Hand-over note, after the visit to the frame maker

The customer welds small steel frames in short batches on two tables and can't find enough welders. He wants a floor-standing six-axis arc welding robot, complete with its stand, wire feeder and torch. Control cabinet and welding source stand beside it and aren't part of this job. We expect to sell 300 a year to shops like his. It is a middle-priced product: price matters, but so does trust.

What it must do:
- Carry 6 kg at the tool flange, centred up to 100 mm ahead of the flange and 50 mm off its axis.
- Reach 1,400 mm from the column's axis to the wrist centre.
- Weld with the wire vertical on seams 700 to 1,000 mm above the floor, as far as 1,200 mm from the column's axis.
- Swing through at least 300° to serve both tables.
- Move at 150°/s or more on the three main axes and 300°/s on the wrist axes.
- Return to a taught point within 0.1 mm.
- Feed wire of 0.8 to 1.2 mm and weld at 300 A. No welding current may find its way through the arm.

What it must fit:
- Tool flange to ISO 9409-1-31.5-4-M5. His spare torches have Euro connectors.
- Supply of 220 V, 4 kVA.
- Stand within 600 × 750 mm on the floor, and no more than 280 kg in all, for his pallet truck.
- IP54: there is grinding dust, spatter and some splashing.

What he complained about in other machines:
- Torch cables wear out. An operator must be able to change one without opening the arm.
- After a three-month shutdown the robot must still know its position.
- If the controller fails at full speed, the column's swing must still be stopped mechanically, and his own fitter must be able to put the damage right from outside.

## Design

## What 6 kg at full stretch asks of each axis

The links are 180 mm out and 395 up to the shoulder (J2), 610 to the elbow (J3), then 140 across and 595 along to the wrist centre. Stretched, that is 180 + 610 + √(140² + 595²) = 1,401 mm.

I estimate 18 kg for the lower arm, 15 for the elbow, 6 for feeder and tray, 6 for the forearm and 3 for the wrist. Level and stretched, J2 holds (18×0.27 + 15×0.66 + 6×0.73 + 6×1.03 + 3×1.22 + 6×1.41) × 9.81 ≈ 370 N m.

| Axis | Must hold, N m | Rated / peak, N m | Motor and ratio | Speed | Motor, rpm |
|---|---|---|---|---|---|
| J1 | no weight | 410 / 1,225 | 1.5 kW, 108.5 | 175°/s | 3,160 |
| J2 | 370 | 412 / 1,029 | 1.5 kW, 121 | 175°/s | 3,530 |
| J3 | 105 | 167 / 412 | 750 W, 121 | 185°/s | 3,730 |
| J4 | 12 | 16 / 34 | 200 W, 83.3 | 330°/s | 4,580 |
| J5 | 12 | 15 / 35 | 100 W, 80 | 360°/s | 4,800 |
| J6 | 3 | 5.4 / 18 | 100 W, 50 | 600°/s | 5,000 |

From J2 outward the reducer sets the rating, not the motor: at J2 the motor alone would give 4.77 × 121 = 577 N m.

The stand's top is 650 mm high, which puts J2 at 1,045. With the wire vertical, the wrist centre is about 240 above the seam. For a seam at 1,000 it is some 195 above J2 and still reaches √(1,221² − 195²) + 180 ≈ 1,385 mm.

## Four choices that shape the arm

| Question | Chosen | Rejected, and why |
|---|---|---|
| Torch cable | Outside, past a solid wrist | Through a hollow wrist: the 16 mm cable needs larger hollow reducers, and changing it means pulling it through the forearm |
| Lower arm | One beam on the right, carried by the reducers' main bearings | A beam on each side: two more bearings to align, and it shuts off the left, where the J2 and J3 motors come out |
| J1 motor | 78 mm off the axis, through a gear pair | On the axis: it blocks the way of the 30 mm harness |
| Structure | Iron up to the shoulder, aluminium beyond | Iron throughout: J2 has only about 40 N m to spare |

The outside cable costs some freedom: J4 and J6 together may turn it only half a turn, and the controller must keep to that.

## A hollow column with little gear play

A 24-tooth pinion drives an 80-tooth gear on a hollow cycloidal reducer. The teeth are hardened and not ground afterwards, so each gear is thinned by 0.075 mm to allow for run-out. The 0.15 mm of play at 60 mm radius becomes 0.15/60/32.54 × 1,401 = 0.11 mm at full reach when J1 reverses. The cabinet's specification therefore has the controller bring J1 to the start of every seam from the same side, with a short overshoot where needed before the arc is lit. Along a seam it can't overshoot, so points there must be taught with J1 turning as it will in the weld.

A steel sleeve with an acetal liner leads the cables up the middle. A slack turn below the deck spreads the twist.

## Stopping a runaway swing

J1 runs ±165°, and its stop stands 2° beyond. A dog on the turret meets a 22 mm mild steel pin in a polyurethane sleeve. I estimate 225 J at full speed, reach and load. At S235's yield the pin's plastic moment is 22³/6 × 235 MPa ≈ 420 N m, so it bends up to 225/420 = 0.54 rad, or 31°. A motor still driven by the failed controller isn't held to the reducer's 1,225 N m: at its peak of 22 A, against 7.5 rated, it adds 4.77 × 22/7.5 × 108.5 ≈ 1,520 N m at the column. The pin must be sized anew with that push counted; a stronger one loads the bearings of J2 and J3 more. Four screws at the back release it, but bent by 31° it may jam in its 36 mm hole, so the new one must come out bent. J2 has two polyurethane buffers and J3 a jacketed bush.

## Joining steel reducers to aluminium links

J2's output takes six M14 screws. At about 90 kN, a head on 158 mm² presses with 570 MPa, well above what cast aluminium bears. A 6.35 mm steel ring, spreading it at 45°, brings this down to roughly 150 MPa. J3 has a 4.76 mm ring.

Spigots centre each link, and a diamond pin clocks it. The pin is free along the radius, so it can't fight the spigot.

## A wrist that turns without wearing its leads

J4 is a hollow strain wave unit, driven by a belt so that the wrist's leads can pass its centre. J5's motor lies across the fork and drives by belt under the left cover. J6's motor sits inside the wrist body.

J6's two flat leads wind like a clock spring beside J5. Over ±130° the coil goes only from 1.8 to 2.5 turns.

## Keeping the arc out of the arm

A 5 mm phenolic disc, glass-epoxy bushes and a glass-epoxy pin part the torch bracket from the flange. In the feeder the live drive hangs on an insulating partition, and the case stands on four 20 mm insulators.

## Pieces at 300 a year

That volume pays for foundry patterns but hardly for die casting tools.

| Pieces | Material | Process | What it asks of the shape |
|---|---|---|---|
| Base, turret | Ductile iron | Sand casting, milling | 1.5° draft, 3 mm stock, open rooms for cores |
| Lower arm, elbow, forearm tube, fork, wrist body, covers | A356 | Sand casting, milling or turning | Cores held through bores that are needed anyway |
| Pinion, centre gear | 16MnCr5 | Hobbing, hardening, ground bores | Run-out for the hob |
| Sleeve, trunnion, tool flange | C45 | Turning | Seats cut from few holdings |
| Lids, J6 adapter | 6061-T6 | Turning | Round spigots |
| Zero block, torch bracket | 6061-T6 | Milling | Flat profiles |
| Plates, J4 bracket | S235 | Laser, one bend | Stock thickness |
| Load rings | S355 | Laser | Flat rings |
| Liners, lead spool | Acetal | Turning | Plain bores |
| Stop pin | S235 | Turning | Round steps |
| Insulating disc | Phenolic laminate | Turning | Two short spigots |
| Battery board | FR4 | Etching | Flat rectangle |
| Stand | S235 tube and plate | Sawing, laser cutting, welding | Straight cuts |

Motors, reducers, bearings, belts, seals, plugs, feeder and torch are bought.

## Cables, assembly and service

Power and signal sockets sit on a plate at the back of the base. At the motors, power plugs are rectangular and encoder plugs round, so the two kinds can't be crossed.

The turret is built on its reducer, lowered into the base and screwed from below. The harness goes in while the base is still open underneath. J2's drive and the lower arm follow, then the elbow, built on a bench, then tube, fork and wrist. Then the plugs are joined, under covers that come off for service, and feeder, torch and battery cell go on last. Grease goes in and out through plugs at J1 to J3.

## Check against the brief

| Target | Verdict |
|---|---|
| 6 kg, 100 ahead and 50 aside | To be tested; static torque fits everywhere, closest at J2 (370 of 412 N m, estimated masses without hoses and leads, so the links must be weighed and the sum done again before release) |
| Reach 1,400 mm | Met: 1,401 |
| Seams at 1,200 mm | Met with the torch's bent neck turned outward or sideways; turned inward, the wire stands some 220 mm short of the wrist centre and misses 1,200 at every height |
| Swing 300° | Met: 330° |
| 150 and 300°/s | To be tested; the drives are set for at least 175 and 330 |
| 0.1 mm | To be tested from one side; reversing J1 adds about 0.11 from its gear pair, besides the reducer's own lost motion |
| Wire, 300 A | Met by rating for the wire (feeder); 300 A isn't shown yet: the duty cycle and gas behind the torch's 350 A, and the feeder's own current rating, are to be confirmed |
| No current through the arm | To be tested; dust on the 1 mm collars of the torch bracket's bushes is the weak place |
| ISO flange, Euro connector | Met; a spare torch also needs a 26 mm body with a keyway to fit the clamp, and about 540 mm of cable, so the customer must be asked whether his have them |
| 220 V, 4 kVA | To be tested; the motors total 4.15 kW if all run at their rating at once, so the cabinet's specification has the controller cap their joint draw, to take no more than 4 kVA from the supply with all losses counted; this may slow combined moves |
| 600 × 750 mm | Met: 540 × 670 over the feet |
| 280 kg | To be weighed; estimate 237 |
| IP54 | To be tested on the arm, with its O-rings, lip seals and bedded covers, and on the feeder, whose case is closed |
| Cable change | Met: the Euro nut, the torch's neck and two clamp screws, all outside |
| Three months off | Met by calculation with a fresh cell: a lithium cell in the base feeds the encoders, 2.4 Ah / 0.3 mA = 8,000 h switched off, against 2,200 for three months. Nights and weekends use it up too, so the manual must have it changed by 5,800 h switched off |
| Runaway swing | Not met yet: the pin isn't sized for a motor that still drives; to be tested once it is, and so is drawing the bent pin out from outside |
| Middle price | Not costed |

Weak spots I accept: J2's thin static margin, the half-turn limit of the torch cable, and J3 rising only 150°, because its hose then nears the lower arm. The feeder's case is closed, since louvres would let in dust and splashes, but it also keeps the heat in. At full load the motor takes 84 W and gives the roll 39; with the gas valve's 6 W, 51 W stay inside. Over 0.18 m² of case, at about 5.5 W/m²K, they warm the air in it by some 53 K, and the welding current adds to that. In a shop at 30 °C this passes 80 °C, which I don't accept: the case needs more surface, or a motor that loses less, and then the heat has to be tested. Thick places in the hood and covers may hide shrink holes, so the first castings should be sectioned.

Still to do; all four hold up the release:

1. Work out the stop pin; the one in the model below isn't sized for the motor's push.
2. Choose the feeder's make, closed to IP54, rated for 300 A and able to shed its heat, and confirm the torch's duty cycle at 300 A.
3. Price the parts list, to show whether the robot can sell at a middle price.
4. Weigh the links, hoses and leads, and do J2's sum again.

design.py (build123d, millimetres) builds the pieces and their assembly, and ends with product, the parts list, where each made piece names the folder of its shop programs. Its other words: bodies: what moves as one, the first standing still; joins: how the copies of a body hold; joints: a tree, each at 0 in the pose drawn; couples: gears, screws, belts and cables; cables: drawn only; order: each copy with the way it comes from, and how far; show: about six seconds of the product at work; stands: false if it is held, hung or bolted down; mounted: what a wall, door or bench holds; yearly: how many are made in a year; spec: the ratings, loads, sizes and flows of such a product; drives: what moves each axis; tools: tool points with their payload. Part 1 of 5:

FILE: design.py
"""Six-axis arc welding robot, 6 kg and 1,400 mm, with its wire feeder, torch and stand."""

import math
from functools import cache
from typing import NamedTuple

from build123d import *


# ---------------------------------------------------------------- axes
STAND_H = 650  # floor to the mounting face
J2_X, J2_Z = 180, 395  # the shoulder, from the middle of the mounting face
ARM_L = 610  # J2 to J3
J4_Z, WRIST_X = 140, 595  # J3 to the forearm's axis, and along it to the wrist centre
FLANGE_X = 86  # wrist centre to the tool face
BASE_FRONT = -90  # J1 is zero with the arm toward -y
POSE = {"J1": 57, "J2": 31, "J3": 23, "J4": 0, "J5": 46, "J6": 36}
# J3 rises until the hose in the elbow's boss nears the lower arm. Stops stand OVERRUN beyond the limits of J1 to J3
LIMITS = {"J1": (-165, 165), "J2": (-75, 135), "J3": (-150, 83), "J4": (-180, 180), "J5": (-130, 130), "J6": (-360, 360)}
OVERRUN = 2

# Each link's pieces are built in its frame: x forward, y to the robot's left.
BASE = Pos(0, 0, STAND_H)
TURRET = BASE * Rot(0, 0, BASE_FRONT + POSE["J1"])
ARM = TURRET * Pos(J2_X, 0, J2_Z) * Rot(0, POSE["J2"], 0)
ELBOW = ARM * Pos(0, 0, ARM_L) * Rot(0, POSE["J3"], 0)
FOREARM = ELBOW * Pos(0, 0, J4_Z) * Rot(POSE["J4"], 0, 0)
WRIST = FOREARM * Pos(WRIST_X, 0, 0) * Rot(0, POSE["J5"], 0)
FLANGE = WRIST * Rot(POSE["J6"], 0, 0)

FRONT, BACK, LEFT, RIGHT, UP, DOWN = (Vector(v) for v in ((1, 0, 0), (-1, 0, 0), (0, 1, 0), (0, -1, 0), (0, 0, 1), (0, 0, -1)))
RISING = (Align.CENTER, Align.CENTER, Align.MIN)

# ---------------------------------------------------------------- shop standards
STOCK, DRAFT = 3, 1.5  # machining stock and draft of the sand castings
SLIP = 0.02  # play of a pilot in its H7 bore, taken off the pilot
WIDE_SLIP, GEAR_SLIP = 0.08, 0.03  # the same over 100 across, and there where the pilot centres a reducer on its motor's gear
TIGHT = 0.02  # interference of dowels, and of the one ring of each bearing that is pressed; the other ring slides
DIAMOND_PLAY, DIAMOND_LAND = 0.04, 0.2  # a diamond pin's head: its play in an H7 hole, and the width of its two lands in diameters
EDGE_BREAK = 0.3  # cut edges that a hand meets are broken by this much; small pieces are tumbled
SHEET, THICK_SHEET, THIN_PLATE = 3.04, 4.76, 6.35
PITCH = {3: 0.5, 4: 0.7, 5: 0.8, 6: 1, 8: 1.25, 10: 1.5, 12: 1.75, 14: 2, 16: 2}
CLEARANCE = {3: 3.4, 4: 4.5, 5: 5.5, 6: 6.6, 8: 9, 10: 11, 12: 13.5, 14: 15.5, 16: 18}
HEAD = {3: 5.5, 4: 7, 5: 8.5, 6: 10, 8: 13, 10: 16, 12: 18, 14: 21, 16: 24}
HEX_KEY = {3: 2.5, 4: 3, 5: 4, 6: 5, 8: 6, 10: 8, 12: 10, 14: 12, 16: 14}
SPOT_FACE = {3: 6.5, 4: 8, 5: 10, 6: 11, 8: 15, 10: 18, 12: 20, 14: 24, 16: 28}
KEYWAY = {2: (1.2, 1), 4: (2.5, 1.8), 6: (3.5, 2.8)}  # DIN 6885: depth in the shaft and in the hub
DRILL_POINT = 140
PLUG_HOLE_D = SPOT_FACE[6]  # holes that take a push-in plug
ZERO_D, ZERO_L, ZERO_PITCH = 4, 4, 18  # reamed holes on both sides of each joint, which the pins of a gauge line up at its zero
PLUG_D, PLUG_L, PLUG_SEAT_D = 10, 8, 15  # grease plugs M10 x 1
TIE_W, TIE_T, TIE_EYE_D, TIE_EYE_T, TIE_HEAD_L, TIE_HEAD_H = 4.8, 1.3, 10.6, 1.9, 8, 5.6  # cable tie with a screw eye
POWER_PLUG, SMALL_PLUG, INLINE_R, LATCH_H = (22, 16, 45), (10, 9, 25), 1.5, 1.5  # mated in-line plugs at the ends of the motors' power leads
ENCODER_PLUG_D, ENCODER_PLUG_L, PLUG_TIED_AT = 9.5, 36, 6  # the encoders' are round and shielded, and fit none of those


def facing(point, way, x=None):
    """A place at the point, with its z along the way."""
    return Plane(Vector(point), x or (UP if abs(way.X) > 0.9 else FRONT), way).location


def at(place, *point):
    return (place * Pos(*point)).position


def along(place, way):
    return at(place, *way) - place.position


def ring(centre, way, pcd, count, start=0):
    return [at(facing(centre, way) * Rot(0, 0, start + k * 360 / count), pcd / 2, 0, 0) for k in range(count)]


class Bolts(NamedTuple):
    """Like screws: where their heads bear, the way the heads look, thread, length, and what they clamp."""
    heads: list
    way: Vector
    d: float
    length: float
    grip: float
    fine: float = 0

    @property
    def pitch(self):
        return self.fine or PITCH[self.d]

    @property
    def mouths(self):
        return [Vector(p) - self.way * self.grip for p in self.heads]

    @property
    def thread(self):
        return self.length - self.grip + 2 * self.pitch

    @property
    def core(self):
        return round(self.d - self.pitch + 0.001, 1)

    @property
    def drilled(self):
        return self.thread + 2 * self.pitch

    def moved(self, place):
        return self._replace(heads=[at(place, *p) for p in self.heads], way=along(place, self.way))


class Dowel(NamedTuple):
    """A dowel, half on each side of a face: its middle, the way out of the piece that it is pressed in, and its size."""
    middle: tuple
    way: Vector
    d: float
    length: float

    @property
    def depth(self):
        return self.length / 2 + 0.5

    def moved(self, place):
        return self._replace(middle=at(place, *self.middle), way=along(place, self.way))


class Seat(NamedTuple):
    """A machined bore or round face: the middle of its floor, the way it opens, diameter, depth, lead-in chamfer."""
    floor: tuple
    way: Vector
    d: float
    depth: float
    lead: float = 0


class Land(NamedTuple):
    """A machined flat: its plane, the corner circles of its outline, and the height that is cleared over it."""
    plane: Plane
    corners: list
    depth: float


class Gasket(NamedTuple):
    """An O-ring, squeezed 20% in a recess of a flat face: its middle on that face, the way the face looks, the ring's bore and cord, and its room in cords."""
    face: tuple
    way: Vector
    bore: float
    cord: float
    room: float = 1.4

    def below(self, depth):
        return Vector(self.face) - self.way * depth

    @property
    def seat(self):
        return Seat(self.below(0.8 * self.cord), self.way, self.bore + 2 * self.room * self.cord, 0.8 * self.cord)

    def pilot(self, motor):
        """The bore under the ring that centres a motor."""
        depth = motor.pilot_h + 0.5
        return Seat(self.below(depth), self.way, motor.pilot, depth - self.seat.depth, 0.3)

    def through_pilot(self, motor, spigot):
        """The same, bored on from a reducer's seat, so that the two are concentric."""
        return Seat(self.face, spigot.way, motor.pilot, (Vector(self.face) - Vector(spigot.floor)).length)


class Tie(NamedTuple):
    """A cable tie on a spacer: the foot of its screw, the way this stands, the way from it to the bundle, the bundle's size, the spacer's length."""
    foot: tuple
    way: Vector
    across: Vector
    bundle: float
    post: float

    @property
    def bolts(self):
        grip = self.post + TIE_EYE_T
        return Bolts([Vector(self.foot) + self.way * grip], self.way, 5, self.post + 10, grip)

    @property
    def eye(self):
        return facing(Vector(self.foot) + self.way * self.post, self.way, self.across)

    @property
    def loop(self):
        """The bundle's middle, from the eye."""
        return (TIE_EYE_D + self.bundle) / 2 + TIE_HEAD_H, 0, (TIE_HEAD_L + TIE_T + self.bundle) / 2

    @property
    def middle(self):
        return at(self.eye, *self.loop)


class PlugTie(NamedTuple):
    """A cable tie round the harness's halves of a motor's two plugs: the foot of its screw, the way this stands, the way from it to the plugs,
    the way from them to the motor, the power plug's size, and whether that stands on edge under the encoder plug."""
    foot: tuple
    way: Vector
    across: Vector
    looks: Vector
    power: tuple
    on_edge: bool = False

    @property
    def bolts(self):
        return Tie(self.foot, self.way, self.across, 0, 0).bolts

    @property
    def eye(self):
        return facing(self.foot, self.way, self.across)

    @property
    def sections(self):
        """The power plug's corners, and last the encoder plug's circle, from the eye."""
        x, z, r = TIE_EYE_D / 2 + TIE_HEAD_H, (TIE_HEAD_L + TIE_T) / 2, ENCODER_PLUG_D / 2
        wide, high = (self.power[0], self.power[1] - LATCH_H)[::-1 if self.on_edge else 1]
        return corners(x, z, x + wide, z + high, INLINE_R) + [(x + r, z + high + r, r) if self.on_edge else (x + wide + r, z + r, r)]

    @property
    def plugs(self):
        """Where the harness enters the power plug and the encoder plug."""
        (x0, z0, _), _, (x1, z1, _), _, (x, z, _) = self.sections
        latch, back = -self.across.normalized() if self.on_edge else self.way, self.looks.normalized() * PLUG_TIED_AT
        middles = at(self.eye, (x0 + x1) / 2, 0, (z0 + z1) / 2) + latch * LATCH_H / 2, at(self.eye, x, 0, z)
        return [facing(middle - back, self.looks, latch.cross(self.looks)) for middle in middles]


def grease_plugs(seats, way):
    return Bolts(seats, way, PLUG_D, PLUG_L, 0, 1)


def side(y):
    """The plane at y, in which x and z are sketched; it looks to the right."""
    return Plane.XZ.offset(-y)


def corners(x0, y0, x1, y1, r):
    return [(x0 + r, y0 + r, r), (x1 - r, y0 + r, r), (x1 - r, y1 - r, r), (x0 + r, y1 - r, r)]


def arcs(circles, inset=0):
    """Start, middle and end of each arc of a band laid anticlockwise round circles (x, y, r); r is negative where it is hollow."""
    normals = [math.atan2(b[1] - a[1], b[0] - a[0]) - math.acos((a[2] - b[2]) / math.dist(a[:2], b[:2])) for a, b in zip(circles, circles[1:] + circles[:1])]
    found = []
    for (x, y, r), start, end in zip(circles, normals[-1:] + normals[:-1], normals):
        turn = (end - start) % math.tau - (math.tau if r < 0 else 0)
        found.append([(x + (r - inset) * math.cos(start + turn * k), y + (r - inset) * math.sin(start + turn * k)) for k in (0, 0.5, 1)])
    return found


def outline(plane, circles, inset=0):
    found = arcs(circles, inset)
    with BuildSketch(plane) as sketch:
        with BuildLine():
            for arc, following in zip(found, found[1:] + found[:1]):
                ThreePointArc(*arc)
                Line(arc[2], following[0])
        make_face()
    return sketch.sketch


def hull(circles):
    """Those of the circles that a tight band touches, anticlockwise."""
    ways = [math.radians(a + 0.5) for a in range(360)]
    return list(dict.fromkeys(max(circles, key=lambda c: c[0] * math.cos(a) + c[1] * math.sin(a) + c[2]) for a in ways))


def polygon(plane, points):
    with BuildSketch(plane) as sketch:
        Polygon(*points, align=None)
    return sketch.sketch


def turned(profile, place=Location(), mode=Mode.ADD):
    """Revolves a profile of (radius, height) about the z of a place."""
    revolve(polygon(Plane(place * Plane.XZ.location), profile), Axis(place), mode=mode)


def rod(start, way, d, length, mode=Mode.ADD, d_end=None):
    with Locations(facing(start, way)):
        if d_end:
            Cone(d / 2, d_end / 2, length, align=RISING, mode=mode)
        else:
            Cylinder(d / 2, length, align=RISING, mode=mode)


def block(x0, x1, y0, y1, z0, z1, mode=Mode.ADD):
    with Locations((x0, y0, z0)):
        Box(x1 - x0, y1 - y0, z1 - z0, align=Align.MIN, mode=mode)


def sink(points, way, profile):
    """Cuts a turned hole at each point."""
    with BuildPart() as tool:
        turned(profile)
    with Locations(*[facing(p, way) for p in points]):
        add(tool.part, mode=Mode.SUBTRACT)


def bore(*seats):
    for s in seats:
        r = s.d / 2
        mouth = [(r, s.depth - s.lead), (r + s.lead, s.depth), (r + s.lead, s.depth + 1), (0, s.depth + 1)] if s.lead else [(r, s.depth), (0, s.depth)]
        sink([s.floor], s.way, [(0, 0), (r, 0), *mouth])


def level(*lands):
    for land in lands:
        extrude(outline(land.plane, land.corners), land.depth, dir=land.plane.z_dir, mode=Mode.SUBTRACT)


def clearance(bolts, sunk=0, over=STOCK):
    """Clearance holes; with a counterbore or spot face that clears so high over the heads' seat."""
    r, wide = CLEARANCE[bolts.d] / 2, SPOT_FACE[bolts.d] / 2
    top = [(r, 0), (wide, 0), (wide, sunk), (0, sunk)] if sunk else [(r, over), (0, over)]
    sink(bolts.heads, bolts.way, [(0, -bolts.grip - 0.5), (r, -bolts.grip - 0.5), *top])


def tapped(*sets):
    for b in sets:
        r, tip = b.core / 2, b.core / 2 / math.tan(math.radians(DRILL_POINT / 2))
        sink(b.mouths, b.way, [(0, 0.5), (b.d / 2, 0.5), (b.d / 2, -b.thread), (r, -b.thread), (r, -b.drilled), (0, -b.drilled - tip)])


def threaded(bolts):
    """The tapped holes of a bought unit."""
    sink(bolts.mouths, bolts.way, [(0, 0), (bolts.d / 2, 0), (bolts.d / 2, -bolts.thread), (0, -bolts.thread)])


def pin_hole(mouth, way, d, depth, over=0):
    """A reamed blind hole."""
    r = round(d - 0.2, 1) / 2
    sink([mouth], way, [(0, over), (d / 2, over), (d / 2, -depth), (r, -depth), (r, -depth - 1), (0, -depth - 1 - r / math.tan(math.radians(DRILL_POINT / 2)))])


def pressed(*dowels):
    for dowel in dowels:
        pin_hole(dowel.middle, dowel.way, dowel.d - TIGHT, dowel.depth)


def zero_holes(*holes):
    for mouth, way in holes:
        sink([mouth], way, [(0, 2), (ZERO_D / 2, 2), (ZERO_D / 2, -ZERO_L), (0, -ZERO_L - 0.3 * ZERO_D)])


def lean(height, angle=DRAFT):
    return height * math.tan(math.radians(angle))


def edges_at(part, axis, value):
    """The edges that lie in the plane where x, y or z has that value."""
    return [e for e in part.edges() if all(abs(getattr(e @ t, axis) - value) < 1e-3 for t in (0, 0.3, 0.6, 1))]


# ---------------------------------------------------------------- motors
class Servo(NamedTuple):
    """AC servo with holding brake and absolute encoder. The flange face is z = 0, the shaft points up, the leads' outlets stand on the side toward x."""
    watts: int
    torque: float
    grams: int
    side: float
    flange: float
    length: float
    pilot: float
    pilot_h: float
    pcd: float
    screw: int
    screw_l: int
    shaft: float
    shaft_l: float
    key: int
    key_l: int
    end_screw: int

    @property
    def bolts(self):
        return Bolts(ring((0, 0, -self.flange), DOWN, self.pcd, 4, 45), DOWN, self.screw, self.screw_l, self.flange)

    @property
    def brake_z(self):
        return -round(0.58 * self.length)

    @property
    def encoder_z(self):
        return -round(0.8 * self.length)

    @property
    def bearing(self):
        """Bore, outside diameter and width."""
        return self.shaft + 3, round(0.45 * self.side), round(0.12 * self.side)

    @property
    def shoulder(self):
        return math.ceil(self.pilot_h) + 1

    @property
    def outlets(self):
        """Middle and size of the moulded outlets of the power lead and the encoder lead, which run along the body."""
        size = max(OUTLET, round(0.14 * self.side))
        return ((self.side / 2 + size / 2, -size / 2, self.brake_z + size), size), ((self.side / 2 + OUTLET / 2, OUTLET / 2 + 1, self.encoder_z - OUTLET), OUTLET)


OUTLET, ENCODER_D, WRIST_LEAD_D, FLAT_LEAD_W, FLAT_LEAD_T = 6, 4, 4.5, 9, 1.3
SERVO_1500 = Servo(1500, 4.77, 5600, 100, 10, 176, 95, 5, 115, 8, 20, 19, 45, 6, 32, 6)
SERVO_750 = Servo(750, 2.39, 2900, 80, 8, 125, 70, 3, 90, 5, 16, 19, 35, 6, 25, 6)
SERVO_200 = Servo(200, 0.64, 1200, 60, 6.5, 112, 50, 3, 70, 4, 12, 11, 30, 4, 16, 4)
SERVO_100 = Servo(100, 0.32, 650, 40, 5, 96, 30, 2.5, 46, 3, 8, 8, 22, 2, 10, 3)


# ---------------------------------------------------------------- reducers
class Reducer(NamedTuple):
    """The flange seats on z = 0, with the spigot below it and the output face above."""
    ratio: float
    grams: int
    flange_d: float
    flange_t: float
    spigot_d: float
    spigot_l: float
    body_d: float
    body_z: float
    out_d: float
    out_z: float
    bore: float


RV50C = Reducer(32.54, 14600, 222, 20, 188, 20, 188, 38, 160, 48, 62)
RV40E = Reducer(121, 9300, 190, 22, 160, 28, 160, 38, 136, 48, 34)
RV20E = Reducer(121, 4700, 145, 18, 124, 27, 124, 30, 105, 38, 34)
WAVE_J4 = Reducer(50, 1000, 84, 7, 64, 28.5, 64, 17, 54, 20, 24)
WAVE_J5 = Reducer(80, 480, 72, 6, 58, 14.5, 58, 6, 50, -18, 8)  # flat unit: the output is on the spigot's side
WAVE_J6 = Reducer(50, 520, 73, 7, 38, 3, 56, 26, 40, 29, 7)
O_CORD, O_DEPTH, O_WIDTH, O_Z = 2.5, 2, 3.4, -6  # O-ring groove in a cycloidal reducer's spigot
THIN_CORD = 1.5  # O-rings round the motors' pilots and the cable sleeve
MAIN_BEARING = 12  # section of its two angular contact bearings
INPUT_HUB_D, INPUT_GEAR_D, INPUT_GEAR_L, INPUT_WEB = 32, 18, 18, 3
WAVE_INSIDE = {WAVE_J4: (-23, 24), WAVE_J5: (0, 8.1), WAVE_J6: (1.5, 15)}  # the flexspline's mouth, and the hole for the input

J1_SEAT_Z, J2_SEAT_Y, J3_SEAT_Y, J4_SEAT_X, CHEEK_Y, J6_SEAT_X = 162, -40, -44, 92, 48, 42
J1_UNIT = facing((0, 0, J1_SEAT_Z), DOWN)
J2_UNIT = facing((J2_X, J2_SEAT_Y, J2_Z), RIGHT)
J3_UNIT = facing((0, J3_SEAT_Y, 0), RIGHT)
J4_UNIT = facing((J4_SEAT_X, 0, J4_Z), FRONT)
J5_UNIT = facing((WRIST_X, CHEEK_Y, 0), LEFT)
J6_UNIT = facing((J6_SEAT_X, 0, 0), FRONT)
ADAPTER_T = 8


def case_bolts(unit, pcd, count, d, length, extra=0):
    return Bolts(ring((0, 0, unit.flange_t), UP, pcd, count, 180 / count), UP, d, length, unit.flange_t + extra)


def output_bolts(unit, pcd, count, d, length, grip):
    way = UP if unit.out_z > 0 else DOWN
    return Bolts(ring(UP * unit.out_z + way * grip, way, pcd, count, 180 / count), way, d, length, grip)


def output_dowel(unit, r, d, length):
    """It clocks a link on its reducer. The spigot centres the link, so this is a diamond pin, which is free along the radius."""
    return Dowel((r, 0, unit.out_z), DOWN if unit.out_z > 0 else UP, d, length)


class LoadRing(NamedTuple):
    """A steel ring that spreads the output screws' force over an aluminium hub: diameter, bore, thickness, and the hub's thickness."""
    d: float
    bore: float
    t: float
    hub: float


J2_RING, J3_RING = LoadRing(116, 60, THIN_PLATE, 17), LoadRing(84, 44, THICK_SHEET, 23)
J1_CASE, J1_OUT = case_bolts(RV50C, 205, 8, 8, 35), output_bolts(RV50C, 135, 9, 10, 40, 22.5)
J2_CASE, J2_OUT = case_bolts(RV40E, 175, 16, 8, 40), output_bolts(RV40E, 92, 6, 14, 40, J2_RING.hub + J2_RING.t)
J3_CASE, J3_OUT = case_bolts(RV20E, 135, 16, 6, 30), output_bolts(RV20E, 66, 6, 10, 45, J3_RING.hub + J3_RING.t)
J4_CASE, J4_OUT = case_bolts(WAVE_J4, 74, 12, 3, 16), output_bolts(WAVE_J4, 40, 12, 3, 16, 10)
J5_CASE, J5_OUT = case_bolts(WAVE_J5, 65.5, 8, 3, 12), output_bolts(WAVE_J5, 25, 6, 4, 10, 4)
J6_CASE, J6_OUT = case_bolts(WAVE_J6, 65, 4, 4, 25, ADAPTER_T), output_bolts(WAVE_J6, 17, 6, 3, 12, 6)
OUT_DOWELS = {unit: output_dowel(unit, *size) for unit, size in ((RV50C, (67.5, 8, 20)), (RV40E, (46, 8, 20)), (RV20E, (33, 8, 20)), (WAVE_J4, (23, 3, 8)), (WAVE_J5, (-19, 3, 8)), (WAVE_J6, (-15, 3, 8)))}
# The outputs, each in the frame of the link that it is screwed to
J1_OUTPUT, J2_OUTPUT, J3_OUTPUT = J1_UNIT, facing((0, J2_SEAT_Y, 0), RIGHT), facing((0, J3_SEAT_Y, ARM_L), RIGHT)
J4_OUTPUT, J5_OUTPUT, J6_OUTPUT = facing((J4_SEAT_X, 0, 0), FRONT), facing((0, CHEEK_Y, 0), LEFT), J6_UNIT
J1_DOWEL, J2_DOWEL, J3_DOWEL, J4_DOWEL, J5_DOWEL, J6_DOWEL = (dowel.moved(place) for dowel, place in zip(OUT_DOWELS.values(), (J1_OUTPUT, J2_OUTPUT, J3_OUTPUT, J4_OUTPUT, J5_OUTPUT, J6_OUTPUT)))

# ---------------------------------------------------------------- stand
TOP_W, TOP_L, TOP_T = 520, 620, 19.05
TUBE, TUBE_WALL, TUBE_R = 50.8, 3, 5
LEG_X, LEG_Y, LOW_RAIL_Z = 200, 265, 345
PAD_W, PAD_T, ANCHOR_D, ANCHOR_AT = 140, 9.53, 18, 48  # the feet and their floor anchors
LEG_L, RAIL_X_L, RAIL_Y_L = STAND_H - TOP_T - PAD_T, 2 * LEG_X - TUBE, 2 * LEG_Y - TUBE
RAIL_ZS = (STAND_H - TOP_T - TUBE / 2, LOW_RAIL_Z)
QUARTERS = ((1, 1), (-1, 1), (-1, -1), (1, -1))

# ---------------------------------------------------------------- base
FOOT_W, FOOT_CLIP, FOOT_T = 364, 60, 16
DRUM_D, DRUM_TOP_D, DRUM_H, DRUM_WALL = 320, 312, 200, 8
DECK_Z, DECK_T, DECK_PAD_D, DECK_PAD_Z = 90, 12, 180, 117
BOX_W, BOX_Y, BOX_H, BOX_FRAME, BOX_BLEND = 208, 215, 98, 15, 5  # connector housing at the back
BOX_PLAN = corners(-BOX_W / 2, 90, BOX_W / 2, BOX_Y + STOCK + 2, 8)
WINDOW_W, WINDOW_H, WINDOW_Z = 170, 58, 50
FOOT_BOLTS = Bolts([(i * a, k * b, FOOT_T - 0.5) for i, k in QUARTERS for a, b in ((125, 156), (156, 125))], UP, 16, 35, FOOT_T - 0.5)
DOWEL_D, DOWEL_L, DOWEL_TIGHT, DOWELS = 8, 24, 0.03, ((141, -141), (-141, 141))
BASE_PIN_PLAY = 0.1  # the first dowel is round; the second is a diamond pin with this play, which is free along the line between the two
DECK_HOLES = ring((0, 0, DECK_Z + DECK_T), UP, 236, 4, 20)  # plugged holes by which the casting is held on the mill
CARRIER_Z = J1_SEAT_Z - RV50C.out_z
SLEEVE_D, SLEEVE_BORE, SLEEVE_FLANGE_D, SLEEVE_FLANGE_T, SLEEVE_Z, SLEEVE_TOP = 45, 38, 69, 5, CARRIER_Z - J1_OUT.grip, 239
SLEEVE_BOLTS = Bolts(ring((0, 0, SLEEVE_Z - SLEEVE_FLANGE_T), DOWN, 59, 4, 45), DOWN, 5, 12, SLEEVE_FLANGE_T)
CARRIER_SEAT = Seat((0, 0, CARRIER_Z), UP, RV50C.out_d, DECK_PAD_Z - CARRIER_Z + 1)
SLEEVE_HOLE = Seat((0, 0, DECK_Z - 1), UP, SLEEVE_D, CARRIER_Z - DECK_Z + 1, 0.8)
SLEEVE_SEAT = Seat((0, 0, SLEEVE_Z), DOWN, SLEEVE_FLANGE_D + 3, STOCK)
SLEEVE_RING, J1_OUT_RING = Gasket(SLEEVE_SEAT.floor, DOWN, SLEEVE_D, THIN_CORD), Gasket(CARRIER_SEAT.floor, UP, 70, O_CORD, 1)
GUIDE_BORE, GUIDE_D, GUIDE_BAND_L, GUIDE_TIGHT, BELL_D, BELL_H = 32, 37.6, 20, 0.08, 48, 7  # the sleeve's liner and its bell mouth
# J1's stop: a dog on the turret's front meets a sleeved pin of mild steel, which is screwed in from the back. In an overrun at full speed,
# reach and load (225 J) with the motor off, the pin bends up to 31 degrees at under 3 kN m, which the main bearings of J2 and J3 bear
PIN_D, PIN_Z, PIN_TIP_Y, PIN_ROOT_Y, PIN_ROOT_R, PIN_SPIGOT_D, PIN_SEAT_Y, PIN_FLANGE_D, PIN_FLANGE_T = 22, 174, 117, 161, 4, 36, 166, 70, 8
PIN_SLEEVE_D, PIN_SLEEVE_L, PIN_SLEEVE_TIGHT = 32, 20, 0.4
PIN = facing((0, 0, PIN_Z), LEFT)
PIN_BOLTS = Bolts([(23.5 * i, 13.5 * k, PIN_SEAT_Y + PIN_FLANGE_T) for i, k in QUARTERS], UP, 8, 20, PIN_FLANGE_T)
PIN_SEAT, PIN_HOLE = Seat((0, PIN_SEAT_Y, PIN_Z), LEFT, PIN_FLANGE_D + 2, 6), Seat((0, PIN_SEAT_Y - 21, PIN_Z), LEFT, PIN_SPIGOT_D, 21, 0.5)
PILLAR, PILLAR_LOW = corners(-42, 130, 42, PIN_SEAT_Y + PIN_SEAT.depth, 12), BOX_H - 5
DOG_RS, DOG_LOW = (108, 132), 165
J1_OUTLET = grease_plugs([(11, PIN_SEAT_Y + 3, 106.5)], LEFT)  # the old grease leaves from under the reducer, by a passage in a rib of the deck
J1_OUTLET_SEAT = Seat(J1_OUTLET.heads[0], LEFT, PLUG_SEAT_D, 5)
PASSAGE_D, PASSAGE_Y, PASSAGE_STEP, PASSAGE_RIB = 6, 27, 88, 9
LUG_X, LUG_END_X, LUG_W, LUG_LOW, LUG_TOP, LUG_PIN_Z = 155, 185, 30, 181, 211, 207  # the block that holds J1's zero pin
LUG_BOLTS = Bolts([(LUG_X + 10, y, LUG_LOW + 7) for y in (-8, 8)], FRONT, 5, 16, 10)
LUG_SIDE = [(LUG_X + 1, LUG_LOW + 1, 1), (LUG_X + 9, LUG_LOW + 1, 1), (LUG_X + 15, DRUM_H - 5, -5), (LUG_END_X - 2, DRUM_H + 2, 2), (LUG_END_X - 2, LUG_TOP - 2, 2),
            (LUG_X + 8, LUG_TOP - 1, 1), (LUG_X + 2, DRUM_H + 4, -5), (LUG_X + 1, DRUM_H - 5, 1)]
LUG_FLAT = Land(Plane.YZ.offset(LUG_X), corners(-30, LUG_LOW - 1, 30, DRUM_H + 12, 10), 4)
RATING_PLATE, RATING_T, RATING_GLUE = corners(-45, 100, 45, 160, 3), 0.5, 0.05  # on the drum, under that block
TRUNK_D = 30  # the bundle of all twelve leads
BASE_TIE = Tie((-14, 125, DECK_Z + 0.5), DOWN, BACK, TRUNK_D, 20)  # holds the harness before its slack loop
TIE_SEAT = Seat(BASE_TIE.foot, DOWN, 15, 2)


class Socket(NamedTuple):
    """A keyed round panel socket: its place along the plate, flange, pitch of holes, rear and front diameters, and the pins on each circle."""
    x: float
    flange: float
    holes: float
    rear: float
    front: float
    pins: tuple


# Connector plate and what it carries; its inner face is z = 0
PLATE = facing((0, BOX_Y, WINDOW_Z), LEFT)
PLATE_W, PLATE_H = 200, 88
PLATE_BOLTS = Bolts([(x, y, SHEET) for x in (-92.5, 0, 92.5) for y in (-36.5, 36.5)], UP, 5, 12, SHEET)
SOCKET_T, SOCKET_BACK = 3, 16  # flange with its gasket, and the length behind the plate
POWER_SOCKET = Socket(-58, 50.8, 39.7, 41.3, 44.5, (18, 12, 6, 1))  # MIL-DTL-5015, shell 28
SIGNAL_SOCKET = Socket(-8, 36.5, 29.4, 30.2, 31.8, (20, 14, 6, 1))  # MIL-DTL-26482, shell 20
SOCKETS = (POWER_SOCKET, SIGNAL_SOCKET)
SOCKET_BOLTS = Bolts([(s.x + i * s.holes / 2, k * s.holes / 2, SHEET + SOCKET_T) for s in SOCKETS for i, k in QUARTERS], UP, 3, 6, SOCKET_T)
BOARD_X, BOARD_W, BOARD_H, BOARD_T, SPACER_L = 31, 40, 52, 1.6, 8
BOARD_PLUG_X = 12
BOARD_HOLES = [(16 * i, 22 * k) for i, k in QUARTERS]
SPACERS = Bolts([(BOARD_X + x, y, 0) for x, y in BOARD_HOLES], DOWN, 3, 3, 0)
BOARD_BOLTS = Bolts([(BOARD_X + x, y, -SPACER_L - BOARD_T) for x, y in BOARD_HOLES], DOWN, 3, 6, BOARD_T)
# The encoders' cell, IEC size AA, lies in a sealed holder through the plate, and is changed from outside under its screw cap
CELL_D, CELL_L, CELL_TOP, CONTACT_H, CONTACT_T, CONTACT_PRESS = 14.5, 50.5, 19, 2, 0.3, 0.2
BATTERY_X, BATTERY_D, BATTERY_BACK, BATTERY_FLANGE, BATTERY_NECK_D, BATTERY_NECK_L, BATTERY_CAP_D = 68, 19, 35, corners(-12, -25, 12, 25, 8), 20, 7, 24
BATTERY_BOLTS = Bolts([(BATTERY_X, y, SHEET + SOCKET_T) for y in (-19, 19)], UP, 3, 6, SOCKET_T)
CLAMP_T = 5
EARTH_BOLT = Bolts([(92.5, 0, SHEET + CLAMP_T)], UP, 5, 16, SHEET + CLAMP_T)
BOND_BOLT = Bolts([(-70, 90, DECK_Z - 0.5)], DOWN, 5, 8, 1)  # the earth core's own stud, under the deck
BOND_SEAT = Seat(BOND_BOLT.mouths[0], DOWN, 15, 2)

# ---------------------------------------------------------------- turret
CUP_D, CUP_WALL, LIP_D, LIP_Z, RIM_Z, SKIRT_D = 304, 9, 316, 203, 308, 228
GEAR_ROOM_D, GEAR_ROOM_Z, FLOOR_Z, J1_MOTOR_Z = 180, 215, 228, 242
BAND_D, BAND_X, BAND_ZS = 324, -85, (218, 304)
BOSS_X, BOSS_Z, BOSS_D, BOSS_Y, BOSS_LOW, BOSS_ROOT_Y, BOSS_DRAFT = 30, 257, 92, -156, 214, -110, 4
BOSS_ARCH = [(BOSS_X, BOSS_Z, BOSS_D / 2), *[(BOSS_X + k * (BOSS_D / 2 - 10), BOSS_LOW + 10, 10) for k in (-1, 1)]]
J1_ZERO = ((0, LIP_D / 2, LUG_PIN_Z), LEFT)
BARREL_R, BARREL_END_R, CHEEK_FACE_Y, BARREL_END_Y, RELIEF_R = 106, 92, -68, 115, 104
SHOULDER = [(J2_X, J2_Z, BARREL_R - 1), (92, 438, 20), (92, 300, 20), (160, 282, 32)]
SHOULDER_END = [(J2_X, J2_Z, BARREL_END_R - 1), (114, 427, 20), (122, 350, 20), (166, 336, 32)]
J2_MOTOR_Y, MOTOR_ROOM_D = 8, 164
MODULE, PINION_Z, WHEEL_Z, WHEEL_LOW, WHEEL_W = 1.5, 24, 80, 196, 14
BACKLASH = 0.075  # on each gear: together 0.1 module, which leaves 0.2 for run-out after hardening and error of the centres
J1_OFFSET = MODULE * (PINION_Z + WHEEL_Z) / 2
J1_MOTOR = facing((0, J1_OFFSET, J1_MOTOR_Z), DOWN, BACK)
J1_ROTOR = J1_MOTOR * Rot(0, 0, 180 / PINION_Z)
J2_MOTOR = facing((J2_X, J2_MOTOR_Y, J2_Z), RIGHT, BACK)
PINION_HUB_D, PINION_W, WASHER_D, WASHER_T = 31, 16, 26, 3
PINION_START, PINION_END = SERVO_1500.shoulder, SERVO_1500.shaft_l + 0.5
PINION_BOLT = Bolts([(0, 0, PINION_END + WASHER_T)], UP, 6, 16, WASHER_T + 0.5)
J1_BEARING, J1_SEAL, J1_SEAL_Z = (60, 78, 10), (SLEEVE_D, 62, 8), 235.5
WHEEL_HUB_D, WHEEL_FLANGE_D, WHEEL_FLANGE_T = 65, 94, 8
WHEEL_BOLTS = Bolts(ring((0, 0, WHEEL_LOW + 8.5), UP, 82, 6), UP, 5, 16, 8.5)
J1_SPIGOT = Seat((0, 0, J1_SEAT_Z + RV50C.spigot_l + 2), DOWN, RV50C.spigot_d, RV50C.spigot_l + 2, 1)
J1_BEARING_SEAT = Seat((0, 0, GEAR_ROOM_Z + J1_BEARING[2] + 1), DOWN, J1_BEARING[1] + SLIP, J1_BEARING[2] + 1, 0.8)
J1_BEARING_RELIEF = Seat((0, 0, GEAR_ROOM_Z + J1_BEARING[2] + 2), DOWN, 72, 3)
J1_SEAL_SEAT = Seat((0, 0, J1_SEAL_Z), DOWN, J1_SEAL[1], J1_SEAL[2] + 0.5, 0.8)
J1_CENTRE_BORE = Seat((0, 0, J1_MOTOR_Z + STOCK + 0.5), DOWN, 52, J1_MOTOR_Z + STOCK + 0.5 - J1_SEAL_Z)  # bored with the bearing's seat; the motor's pilot is measured from it
J1_CORED_D, PINION_HOLE_D = J1_CENTRE_BORE.d - 2 * STOCK, 46
J1_PAD = corners(-52, -36, 52, 130, 12)
J1_MOTOR_LAND = Land(Plane.XY.offset(J1_MOTOR_Z), corners(-53, -37, 53, 131, 12), 5)
J1_MOTOR_RING, J2_MOTOR_RING = (Gasket(place.position, way, SERVO_1500.pilot, THIN_CORD) for place, way in ((J1_MOTOR, UP), (J2_MOTOR, LEFT)))
TURRET_TIE = Tie((26, -31, J1_MOTOR_Z), UP, Vector(-4, -1, 0), TRUNK_D, 20)  # holds all twelve leads above their twist
J1_PLUG_TIE = PlugTie((-44, -8, J1_MOTOR_Z), UP, BACK, LEFT, POWER_PLUG)  # all plugs lie right under a cover
J2_PLUG_TIE = PlugTie((44, -8, J1_MOTOR_Z), UP, Vector(4, -3, 0), Vector(3, 4, 0), POWER_PLUG)
J2_RECESS = Seat((J2_X, J2_SEAT_Y, J2_Z), RIGHT, RV40E.flange_d + 3, J2_SEAT_Y - CHEEK_FACE_Y + 1)
J2_SPIGOT = Seat((J2_X, J2_SEAT_Y + RV40E.spigot_l + 1.5, J2_Z), RIGHT, RV40E.spigot_d, RV40E.spigot_l + 1.5, 1)
J1_PILOT, J2_PILOT = J1_MOTOR_RING.pilot(SERVO_1500), J2_MOTOR_RING.through_pilot(SERVO_1500, J2_SPIGOT)
J2_MOTOR_SEAT = Seat((J2_X, J2_MOTOR_Y, J2_Z), LEFT, 142, 5)
BARREL_FACE = Seat((J2_X, BARREL_END_Y, J2_Z), LEFT, 2 * BARREL_END_R + 10, STOCK + 1)
CABLE_WAY = (102, 134, 18, 48)  # x and y of the cored way up to the J2 motor
J1_PLUGS = grease_plugs([(x, -22, J1_MOTOR_Z) for x in (-41, 41)], UP)  # inlet and vent
J2_INLET = grease_plugs([(J2_X, -8, J2_Z + BARREL_R - 3.5)], UP)
J2_INLET_SEAT, J2_INLET_L = Seat(J2_INLET.heads[0], UP, PLUG_SEAT_D, 5), 32
EYE_HOLES, EYE_SEAT_D = Bolts([(J2_X + x, 0, J2_Z + 92) for x in (-36, 36)], UP, 12, 20, 0), 32  # for two DIN 580 eye bolts, by which the folded arm is lifted
EYE_SEATS = [Seat(p, UP, EYE_SEAT_D, 14) for p in EYE_HOLES.heads]
ZERO_Y = CHEEK_FACE_Y + 6
J2_ZERO = ((J2_X + BARREL_R - lean(-ZERO_Y), ZERO_Y, J2_Z), FRONT)
GLAND_D, GLAND_PITCH, GLAND_L, GLAND_BORE, HOSE_D = 32, 1.5, 10, 26, 32  # conduit fittings M32 x 1.5
TURRET_GLAND = Bolts([(BOSS_X, BOSS_Y, BOSS_Z)], RIGHT, GLAND_D, GLAND_L, 0, GLAND_PITCH)
BOSS_FACE = Land(side(BOSS_Y), corners(BOSS_X - BOSS_D / 2 - 6, BOSS_LOW - 1, BOSS_X + BOSS_D / 2 + 6, BOSS_Z + BOSS_D / 2 + 6, 10), STOCK + 1)

# Hood over the J1 motor
HOOD_FRONT_X = 64
HOOD_PLAN = [(-119, -50, 18), (HOOD_FRONT_X - 18, -50, 18), (HOOD_FRONT_X - 18, 120, 18), (-50, 120, 18), (-124, 10, 18)]
HOOD_TOP = [(-160, 365), (-100, 416), (80, 458)]  # x and z of its roof line
HOOD_PANEL, HOOD_PANEL_TOP = corners(-126, -71, -38, -55, 6), 404  # the raised panel on its right wall
HOOD_WALL, HOOD_FLANGE_T, HOOD_FLANGE_Y, LAND_X, ROOF_STOCK, ROOF_DRAFT = 4, 6, -89, HOOD_FRONT_X + 2, 4.7, 1.2
HOOD_LAND = Land(Plane.XY.offset(RIM_Z), corners(-180, -180, LAND_X, 180, 10), ROOF_STOCK + 1)
HOOD_BOLTS = Bolts([(x, y, RIM_Z + HOOD_FLANGE_T - 0.5) for x, y in ((-92, -82), (57, -82), (-116, 82), (15, 145))], UP, 5, 12, HOOD_FLANGE_T - 0.5)
HOOD_SCREW_SEAT = Land(Plane((0, 139.5, HOOD_BOLTS.heads[3][2]), BACK, LEFT), corners(-28, 0, -2, 12, 5), 15)  # close under the wall, so it is milled from the side

# Cap over the J2 motor; its seat is z = 0
CAP = facing((J2_X, BARREL_END_Y, J2_Z), LEFT)
CAP_FLANGE_T, CAP_R, CAP_TOP_R, CAP_H, CAP_WALL = 8, 80, 52, 75, 4.5
CAP_BOLTS = Bolts(ring((0, 0, CAP_FLANGE_T - 0.5), UP, 173, 4, 45), UP, 5, 16, CAP_FLANGE_T - 0.5)

# ---------------------------------------------------------------- lower arm
ARM_IN_Y, ARM_MID_Y, ARM_OUT_Y, ARM_WALL, ARM_FLOOR_Y = -72, -92, -112, 6, -106
WEB = (94, 72, 3000)  # radii of the shoulder hub, the elbow hub and the waist
SPINE = (86, 65, 1040)
SPINE_CROWN = ((-95, -155), (150, -160), (685, -134))  # z and y of the spine's curved back
SPINE_DRAFT, SPINE_ROUND = 5, 15
J2_CASE_ROOM = Seat((0, J2_SEAT_Y - RV40E.body_z - 2, 0), LEFT, RV40E.body_d + 4, 9)
J2_OUT_SEAT = Seat((0, J2_SEAT_Y - RV40E.out_z, 0), LEFT, RV40E.out_d, RV40E.out_z - RV40E.body_z - 2, 1)
J3_CASE_ROOM = Seat((0, J3_SEAT_Y - RV20E.body_z - 2, ARM_L), LEFT, RV20E.body_d + 4, 5)
J3_OUT_SEAT = Seat((0, J3_SEAT_Y - RV20E.out_z, ARM_L), LEFT, RV20E.out_d, RV20E.out_z - RV20E.body_z - 2, 1)
OUT_RINGS = [Gasket(seat.floor, LEFT, 40, O_CORD, 1) for seat in (J2_OUT_SEAT, J3_OUT_SEAT)]  # keep the grease from the output screws
RING_SEATS = [Seat(Vector(seat.floor) + RIGHT * load_ring.hub, RIGHT, load_ring.d + 1, STOCK) for seat, load_ring in ((J2_OUT_SEAT, J2_RING), (J3_OUT_SEAT, J3_RING))]
HUB_FLOOR_Y = RING_SEATS[0].floor.Y - STOCK  # the hubs' cast floor, in which those seats are sunk
ARM_OUTLETS = grease_plugs([seat.floor for seat in RING_SEATS], RIGHT)  # the old grease leaves J2 and J3 through the hubs
ARM_ZEROS = [((r - lean(ZERO_Y - ZERO_PITCH - ARM_MID_Y, 2), ZERO_Y - ZERO_PITCH, z), FRONT) for r, z in ((WEB[0], 0), (WEB[1], ARM_L))]
STRIKERS = ((63, 30, 160), (52, ARM_L - 80, ARM_L))  # the flanks are solid beyond this x, between these z, where they meet the stops


def flank(z):
    """The web's front flank at a height on the arm: its point, and the way that it looks."""
    low, high, waist = WEB
    middle = ((low + waist) ** 2 - (high + waist) ** 2 + ARM_L ** 2) / (2 * ARM_L)
    slope = math.asin((middle - z) / waist)
    return (math.sqrt((low + waist) ** 2 - middle ** 2) - waist * math.cos(slope), ARM_MID_Y, z), Vector(math.cos(slope), 0, math.sin(slope))


# J2's stops: a buffer that stands on the turret's roof, and one on a gusset of its front
BUFFER_D, BUFFER_H, BUFFER_STUD, BUFFER_STUD_L = 40, 35, 8, 12
ARM_AT_STOP, (STRIKE, STRIKE_WAY) = Pos(J2_X, 0, J2_Z) * Rot(0, LIMITS["J2"][1] + OVERRUN, 0), flank(85)
GUSSET = facing(at(ARM_AT_STOP, *(Vector(STRIKE) + STRIKE_WAY * BUFFER_H)), -along(ARM_AT_STOP, STRIKE_WAY), LEFT)
BUFFERS = [Bolts([p], way, BUFFER_STUD, BUFFER_STUD_L, 0) for p, way in (((26, -94, RIM_Z), UP), (GUSSET.position, along(GUSSET, UP)))]
GUSSET_Y, GUSSET_LOW, GUSSET_BACK = -116, 217, 88
GUSSET_FACE = Land(Plane(at(GUSSET, BUFFER_D / 2 + 2, 0, 0), along(GUSSET, RIGHT), RIGHT), corners(-30, 0, 40, 24, 10), BUFFER_D + 8)


class Lid(NamedTuple):
    """A turned, domed lid on a spigot; its seat is z = 0."""
    d: float
    spigot: float
    pcd: float
    rim: float
    crown: float

    @property
    def bolts(self):
        return Bolts(ring((0, 0, 3), UP, self.pcd, 4, 45), UP, 4, 12, 3)


LID_SPIGOT_L = 3
SHOULDER_LID, ELBOW_LID, REAR_LID = Lid(139, 118, 128, 7, 10), Lid(107, 86, 96, 7, 9), Lid(85, 62, 73, 7, 16)
SHOULDER_LID_AT, ELBOW_LID_AT = facing((0, -154, 0), RIGHT), facing((0, -133, ARM_L), RIGHT)
ARM_GLANDS = Bolts([(14, -156, 160), (6, -143, 480)], RIGHT, GLAND_D, GLAND_L, 0, GLAND_PITCH)
ARM_VENTS, ARM_VENT_D = [(x, ARM_IN_Y, z) for x, _, z in ARM_GLANDS.heads], 18  # plugged holes in the milled inner face, which pass the screws that hold the casting on the mill
GLAND_SEAT_D, GLAND_NUT, GLAND_BEND, GLAND_CUFF, GLAND_TURNS = 42, 6, 22, 14, (-62, 72)  # the elbows' mouths look this way from x toward z
GLAND_ROOT_D = 66  # inside the arm each fitting's boss flares to this, so that a full wall stands round its sunk seat

# ---------------------------------------------------------------- elbow
ELBOW_SIDE = [(0, 0, 82), (140, 22, -56), (112, 92, 14), (112, 186, 14), (-62, 186, 14)]
ELBOW_NEAR_Y, ELBOW_RIM_Y, ELBOW_WALL, ELBOW_TOP_Z, SHROUD_D = -54, 56, 6.5, 197, 157
J3_MOTOR_Y, J3_DRUM_D, J3_DRUM_Y = 0, 152, -2
J3_MOTOR = facing((0, J3_MOTOR_Y, 0), RIGHT, DOWN)
NOSE_X, NOSE_D, NOSE_ROOT_D, NOSE_ROOT_X = 160, 101, 108, 113
J4_WALL_X, J4_BARREL_D = J4_SEAT_X - 14, 98  # the reducer sits deep in the housing, so that the forearm's two bearings are 47 apart
NOSE_LUG, NOSE_LUG_R, NOSE_LUG_W = (138, NOSE_X + STOCK), 58, 22
J4_BEARING = (70, 90, 10)
ELBOW_BOSS_X, ELBOW_BOSS_D, ELBOW_BOSS_Y = 30, 80, -64  # its hose stands clear of the lower arm while J3's stop gives
J3_RECESS = Seat((0, J3_SEAT_Y, 0), RIGHT, RV20E.flange_d + 2, J3_SEAT_Y - CHEEK_FACE_Y + 1)
J3_SPIGOT = Seat((0, J3_SEAT_Y + RV20E.spigot_l + 3, 0), RIGHT, RV20E.spigot_d, RV20E.spigot_l + 3, 1)
J3_MOTOR_SEAT = Seat((0, J3_MOTOR_Y, 0), LEFT, 120, 5)
J3_MOTOR_RING = Gasket(J3_MOTOR.position, LEFT, SERVO_750.pilot, 1)
J3_PILOT = J3_MOTOR_RING.through_pilot(SERVO_750, J3_SPIGOT)
J3_INLET = grease_plugs([(-78.5, -11.5, 0)], BACK)
J3_INLET_SEAT, J3_INLET_L = Seat(J3_INLET.heads[0], BACK, PLUG_SEAT_D, 5), 26
ZERO_PAD_R, ZERO_PAD_W = 80.2, 14  # on the shroud
J3_ZERO, J4_ZERO = ((ZERO_PAD_R, ZERO_Y, 0), FRONT), ((NOSE_X - 8, 0, J4_Z - NOSE_LUG_R), DOWN)
# J3's stop: a jacketed bush, let into a lug on the shroud, which meets either flank of the lower arm
J3_LUG = [(55, 83.5, 19), (40, 60, 20)]
STOP_SEAT_Y, STOP_D, STOP_H, STOP_CORE_D, STOP_LET_IN = CHEEK_FACE_Y + 2, 36, 28, 22, 12
STOP_BOLT = Bolts([(J3_LUG[0][0], STOP_SEAT_Y - STOP_H, J3_LUG[0][1])], RIGHT, 12, 60, STOP_H + STOP_LET_IN)
STOP_BORE = Seat(STOP_BOLT.mouths[0], RIGHT, STOP_CORE_D, STOP_LET_IN)
STOP_SEAT = Seat(STOP_BOLT.mouths[0] + RIGHT * STOP_LET_IN, RIGHT, STOP_D + 6, STOCK)
ELBOW_GLAND = Bolts([(ELBOW_BOSS_X, ELBOW_BOSS_Y + GLAND_CUFF, J4_Z)], RIGHT, GLAND_D, GLAND_L, 0, GLAND_PITCH)
GLAND_POCKET, GLAND_PAD_Y = Seat(ELBOW_GLAND.heads[0], RIGHT, GLAND_SEAT_D + 1, GLAND_CUFF), -38  # the fitting is sunk in the boss, to pass under the lower arm
WRIST_BUNDLE_D = 11.2

ELBOW_TIE = Tie((-8, GLAND_PAD_Y, J4_Z + 16.5), LEFT, DOWN, WRIST_BUNDLE_D, 20)  # holds the wrist's leads before their twist
INLET_TIE = Tie((-22, GLAND_PAD_Y, 134), LEFT, DOWN, 13.2, 20)  # holds the J3 and J4 leads where they come from the hose
J3_PLUG_TIE = PlugTie((-46, J3_MOTOR_Y, 26), LEFT, BACK, DOWN, POWER_PLUG, True)
J4_PLUG_TIE, TIE_LUG_R, TIE_LUG_L = PlugTie((-22, 30, 182), LEFT, DOWN, FRONT, SMALL_PLUG), 6, 16  # on a lug under the roof, well behind the belt
ELBOW_BOSS_FACE = Seat((ELBOW_BOSS_X, ELBOW_BOSS_Y, J4_Z), RIGHT, ELBOW_BOSS_D + 4, STOCK + 1)
NOSE_FACE = Seat((NOSE_X, 0, J4_Z), FRONT, 2 * NOSE_LUG_R + 6, STOCK + 1)
J4_BEARING_X = NOSE_X - 1 - J4_BEARING[2]
J4_BEARING_SEAT = Seat((J4_BEARING_X - 1, 0, J4_Z), FRONT, J4_BEARING[1] + SLIP, NOSE_X - J4_BEARING_X + 1, 0.8)
J4_RECESS = Seat((J4_SEAT_X, 0, J4_Z), FRONT, WAVE_J4.flange_d + 1.5, NOSE_X - J4_SEAT_X)
J4_SPIGOT = Seat((J4_WALL_X - 1, 0, J4_Z), FRONT, WAVE_J4.spigot_d, J4_SEAT_X - J4_WALL_X + 1, 0.6)
REAR_LID_AT = facing((-73.5, 0, J4_Z), BACK)
REAR_PAD_T, FEED_RIB_W = 14, 40  # the pad behind the rear lid runs on as a rib to the right wall, where a riser feeds it
J4_MOTOR_X, SHELF_Y, SHELF_ZS, SHOULDER_Y = 44.5, -17, (56, 105), -1  # seat of the J4 motor's bracket; the shoulder behind it keeps the motor square to the belt
SHELF_LAND = Land(Plane((0, SHELF_Y, 0), FRONT, LEFT), corners(J4_MOTOR_X, -SHELF_ZS[1] - 9, J4_WALL_X - 1, 9 - SHELF_ZS[0], 7.5), SHOULDER_Y - SHELF_Y + 1)
SIDE_COVER_T, SIDE_DISH_H, SIDE_DISH_INSET, DOME_R, DOME_TOP_R, DOME_Y = 6, 19, 13, 66, 48, 133
LOBES, LOBE_R, LOBE_TAIL = ((74, -35), (84, 10)), 7.5, 24  # two of the cover's screws stand in lobes on the front flank
SIDE_BOLTS = Bolts([(x, ELBOW_RIM_Y + SIDE_COVER_T - 0.5, z) for x, z in ((0, -74.5), (-69, -28), (-73, 45), (-70.5, 122), (-64, 189), (25, 192.5), (115, 189), (117, 91), *LOBES)], LEFT, 4, 12, SIDE_COVER_T - 0.5)


# ---------------------------------------------------------------- belt drives
class Belt(NamedTuple):
    """HTD 3M belt: teeth on it, on the motor's pulley and on the reducer's. The motor is at the origin, the reducer along x."""
    teeth: int
    small: int
    large: int
    width: float

    @property
    def radii(self):
        return [n * BELT_PITCH / math.tau for n in (self.small, self.large)]

    @property
    def centres(self):
        (r1, r2), c = self.radii, 100
        for _ in range(20):
            a = math.asin((r1 - r2) / c)
            c = (self.teeth * BELT_PITCH - r1 * (math.pi + 2 * a) - r2 * (math.pi - 2 * a)) / (2 * math.cos(a))
        return c

    @property
    def slant(self):
        return math.asin((self.radii[0] - self.radii[1]) / self.centres)

    @property
    def phases(self):
        """How far each pulley is turned so that its grooves take the belt's teeth."""
        top, run = math.pi / 2 - self.slant, self.centres * math.cos(self.slant)
        return math.degrees(top + BELT_PITCH / 2 / self.radii[0]), math.degrees(top - (BELT_PITCH / 2 - run) % BELT_PITCH / self.radii[1])


BELT_PITCH, BELT_BACK, BELT_LAND, BELT_TOOTH = 3, 0.8, 0.38, ((0.35, 1.15), (0.85, 0.6), (1, 0))
PULLEY_FLANGE, PULLEY_PLAY, PULLEY_HUB_D, PULLEY_HUB_L, SET_SCREW_D, SET_SCREW_L = 1.2, 1.3, 19, 6, 3, 4
J4_BELT, J5_BELT = Belt(87, 30, 50, 9), Belt(117, 24, 24, 6)
J4_SLANT, J4_INPUT_L, J4_INPUT_D, J4_BORE, J4_WHEEL_PILOT = 63, 35.5, 32, 19, 6
J4_TOWARD = Vector(0, -math.cos(math.radians(J4_SLANT)), math.sin(math.radians(J4_SLANT)))
J4_MOTOR_AT = Vector(J4_MOTOR_X, 0, J4_Z) - J4_TOWARD * J4_BELT.centres
J4_MOTOR = facing(J4_MOTOR_AT, FRONT, UP)
J4_CAP_X, J4_RELIEF_W, J4_RELIEF_DEEP = J4_MOTOR_X - SERVO_200.length, 40, 2  # the side cover's lip is relieved over the motor's encoder cap
J4_RELIEF = Land(side(ELBOW_RIM_Y + J4_RELIEF_DEEP), corners(J4_CAP_X - 2, J4_MOTOR_AT.Z - J4_RELIEF_W / 2, J4_CAP_X + 20, J4_MOTOR_AT.Z + J4_RELIEF_W / 2, 8), J4_RELIEF_DEEP + 1)
J4_WHEEL_W = J4_BELT.width + PULLEY_PLAY + 2 * PULLEY_FLANGE
J4_BELT_X = J4_SEAT_X - J4_INPUT_L + J4_WHEEL_PILOT - J4_WHEEL_W / 2
J4_BELT_AT = facing(J4_MOTOR_AT + FRONT * (J4_BELT_X - J4_MOTOR_X), FRONT, J4_TOWARD)
J4_ROTOR = facing(J4_MOTOR_AT, FRONT, J4_TOWARD) * Rot(0, 0, J4_BELT.phases[0])
J4_INPUT = facing((J4_SEAT_X, 0, J4_Z), FRONT, J4_TOWARD) * Rot(0, 0, J4_BELT.phases[1])
J4_WHEEL_BOLTS = Bolts(ring((0, 0, J4_WHEEL_PILOT - J4_INPUT_L - J4_WHEEL_W), DOWN, 25.5, 6), DOWN, 3, 12, J4_WHEEL_W - J4_WHEEL_PILOT)
BRACKET_W, BRACKET_BEND_R, BRACKET_TOE_X, SLOT_TRAVEL = 60, 5, J4_WALL_X - 2, 3
BRACKET_BOLTS = Bolts([(68, SHELF_Y + THICK_SHEET, z) for z in (SHELF_ZS[0] + 7, SHELF_ZS[1] - 7)], LEFT, 5, 12, THICK_SHEET)
J5_MOTOR_X, J5_BELT_Y = WRIST_X - J5_BELT.centres, 65.5
J5_MOTOR = facing((J5_MOTOR_X, CHEEK_Y, 0), LEFT, BACK)
J5_BELT_AT = facing((J5_MOTOR_X, J5_BELT_Y, 0), LEFT)
J5_ROTOR = facing((J5_MOTOR_X, CHEEK_Y, 0), LEFT) * Rot(0, 0, J5_BELT.phases[0])
J5_INPUT = J5_UNIT * Rot(0, 0, J5_BELT.phases[1])
MOTOR_PLATE = [(0, -24, 11), (18, -17, 6), (18, 17, 6), (0, 24, 11), (-18, 17, 6), (-18, -17, 6)]
MOTOR_PLATE_BOLTS = Bolts([(0, y, SHEET) for y in (-28.5, 28.5)], UP, 4, 10, SHEET)

# ---------------------------------------------------------------- forearm
TUBE_D, TUBE_END_X, TUBE_BORE, TUBE_ROOM_D = 80, 397, 50, 69
J4_OUT_X = J4_SEAT_X + WAVE_J4.out_z
TUBE_START_X, TUBE_WEB_X, TUBE_SHOULDER_X, TUBE_SHOULDER_D = J4_OUT_X - 2, J4_OUT_X + J4_OUT.grip, NOSE_X - 1, 74
TUBE_ROOT_D, TUBE_PAD_R, TUBE_PAD_W = 68, 50, 14
TUBE_ZERO = ((J4_ZERO[0][0] + ZERO_PITCH, 0, -TUBE_PAD_R), DOWN)
LINER_D, LINER_BORE, LINER_X, LINER_FLANGE_D, LINER_FLANGE_T = 17, 14, J4_SEAT_X - 55, 30, 3  # its flange is shut in between the tube and the reducer
FORK_X, FORK_NECK_D, FORK_Y, GAP_Y, GAP_X = 393, 89, 58, 39.5, 500
FORK_SIDE = [(452, 0, 47), (WRIST_X, 0, 49)]
POCKET_INSET, FORK_HOLE_D, TRUNNION_PILOT_D = 11.5, 40, 40
NECK_BOLTS = Bolts([(TUBE_END_X + 16, 20 * i, 25 * k) for i, k in QUARTERS], FRONT, 6, 30, 16)
NECK_DOWEL_D, NECK_DOWEL_L, NECK_DOWEL = 5, 16, (TUBE_END_X, 0, 32)  # the tube's pilot centres the fork, so this is a diamond pin, which is free along the radius
NECK_FACE = Seat((FORK_X, 0, 0), BACK, FORK_NECK_D + 8, STOCK + 1)
NECK_SEAT = Seat((TUBE_END_X, 0, 0), BACK, TUBE_D - 2, TUBE_END_X - FORK_X, 0.5)
POCKETS = [Land(Plane((0, k * CHEEK_Y, 0), FRONT, LEFT * k), [(x, z, r - POCKET_INSET) for x, z, r in FORK_SIDE], FORK_Y - CHEEK_Y + 1) for k in (1, -1)]
J5_SPIGOT = Seat((WRIST_X, GAP_Y - 1, 0), LEFT, WAVE_J5.spigot_d, CHEEK_Y - GAP_Y + 1, 0.5)
J5_CASE_DRILLED = CHEEK_Y - GAP_Y + 1.5  # the holes of the J5 case screws go through the cheek
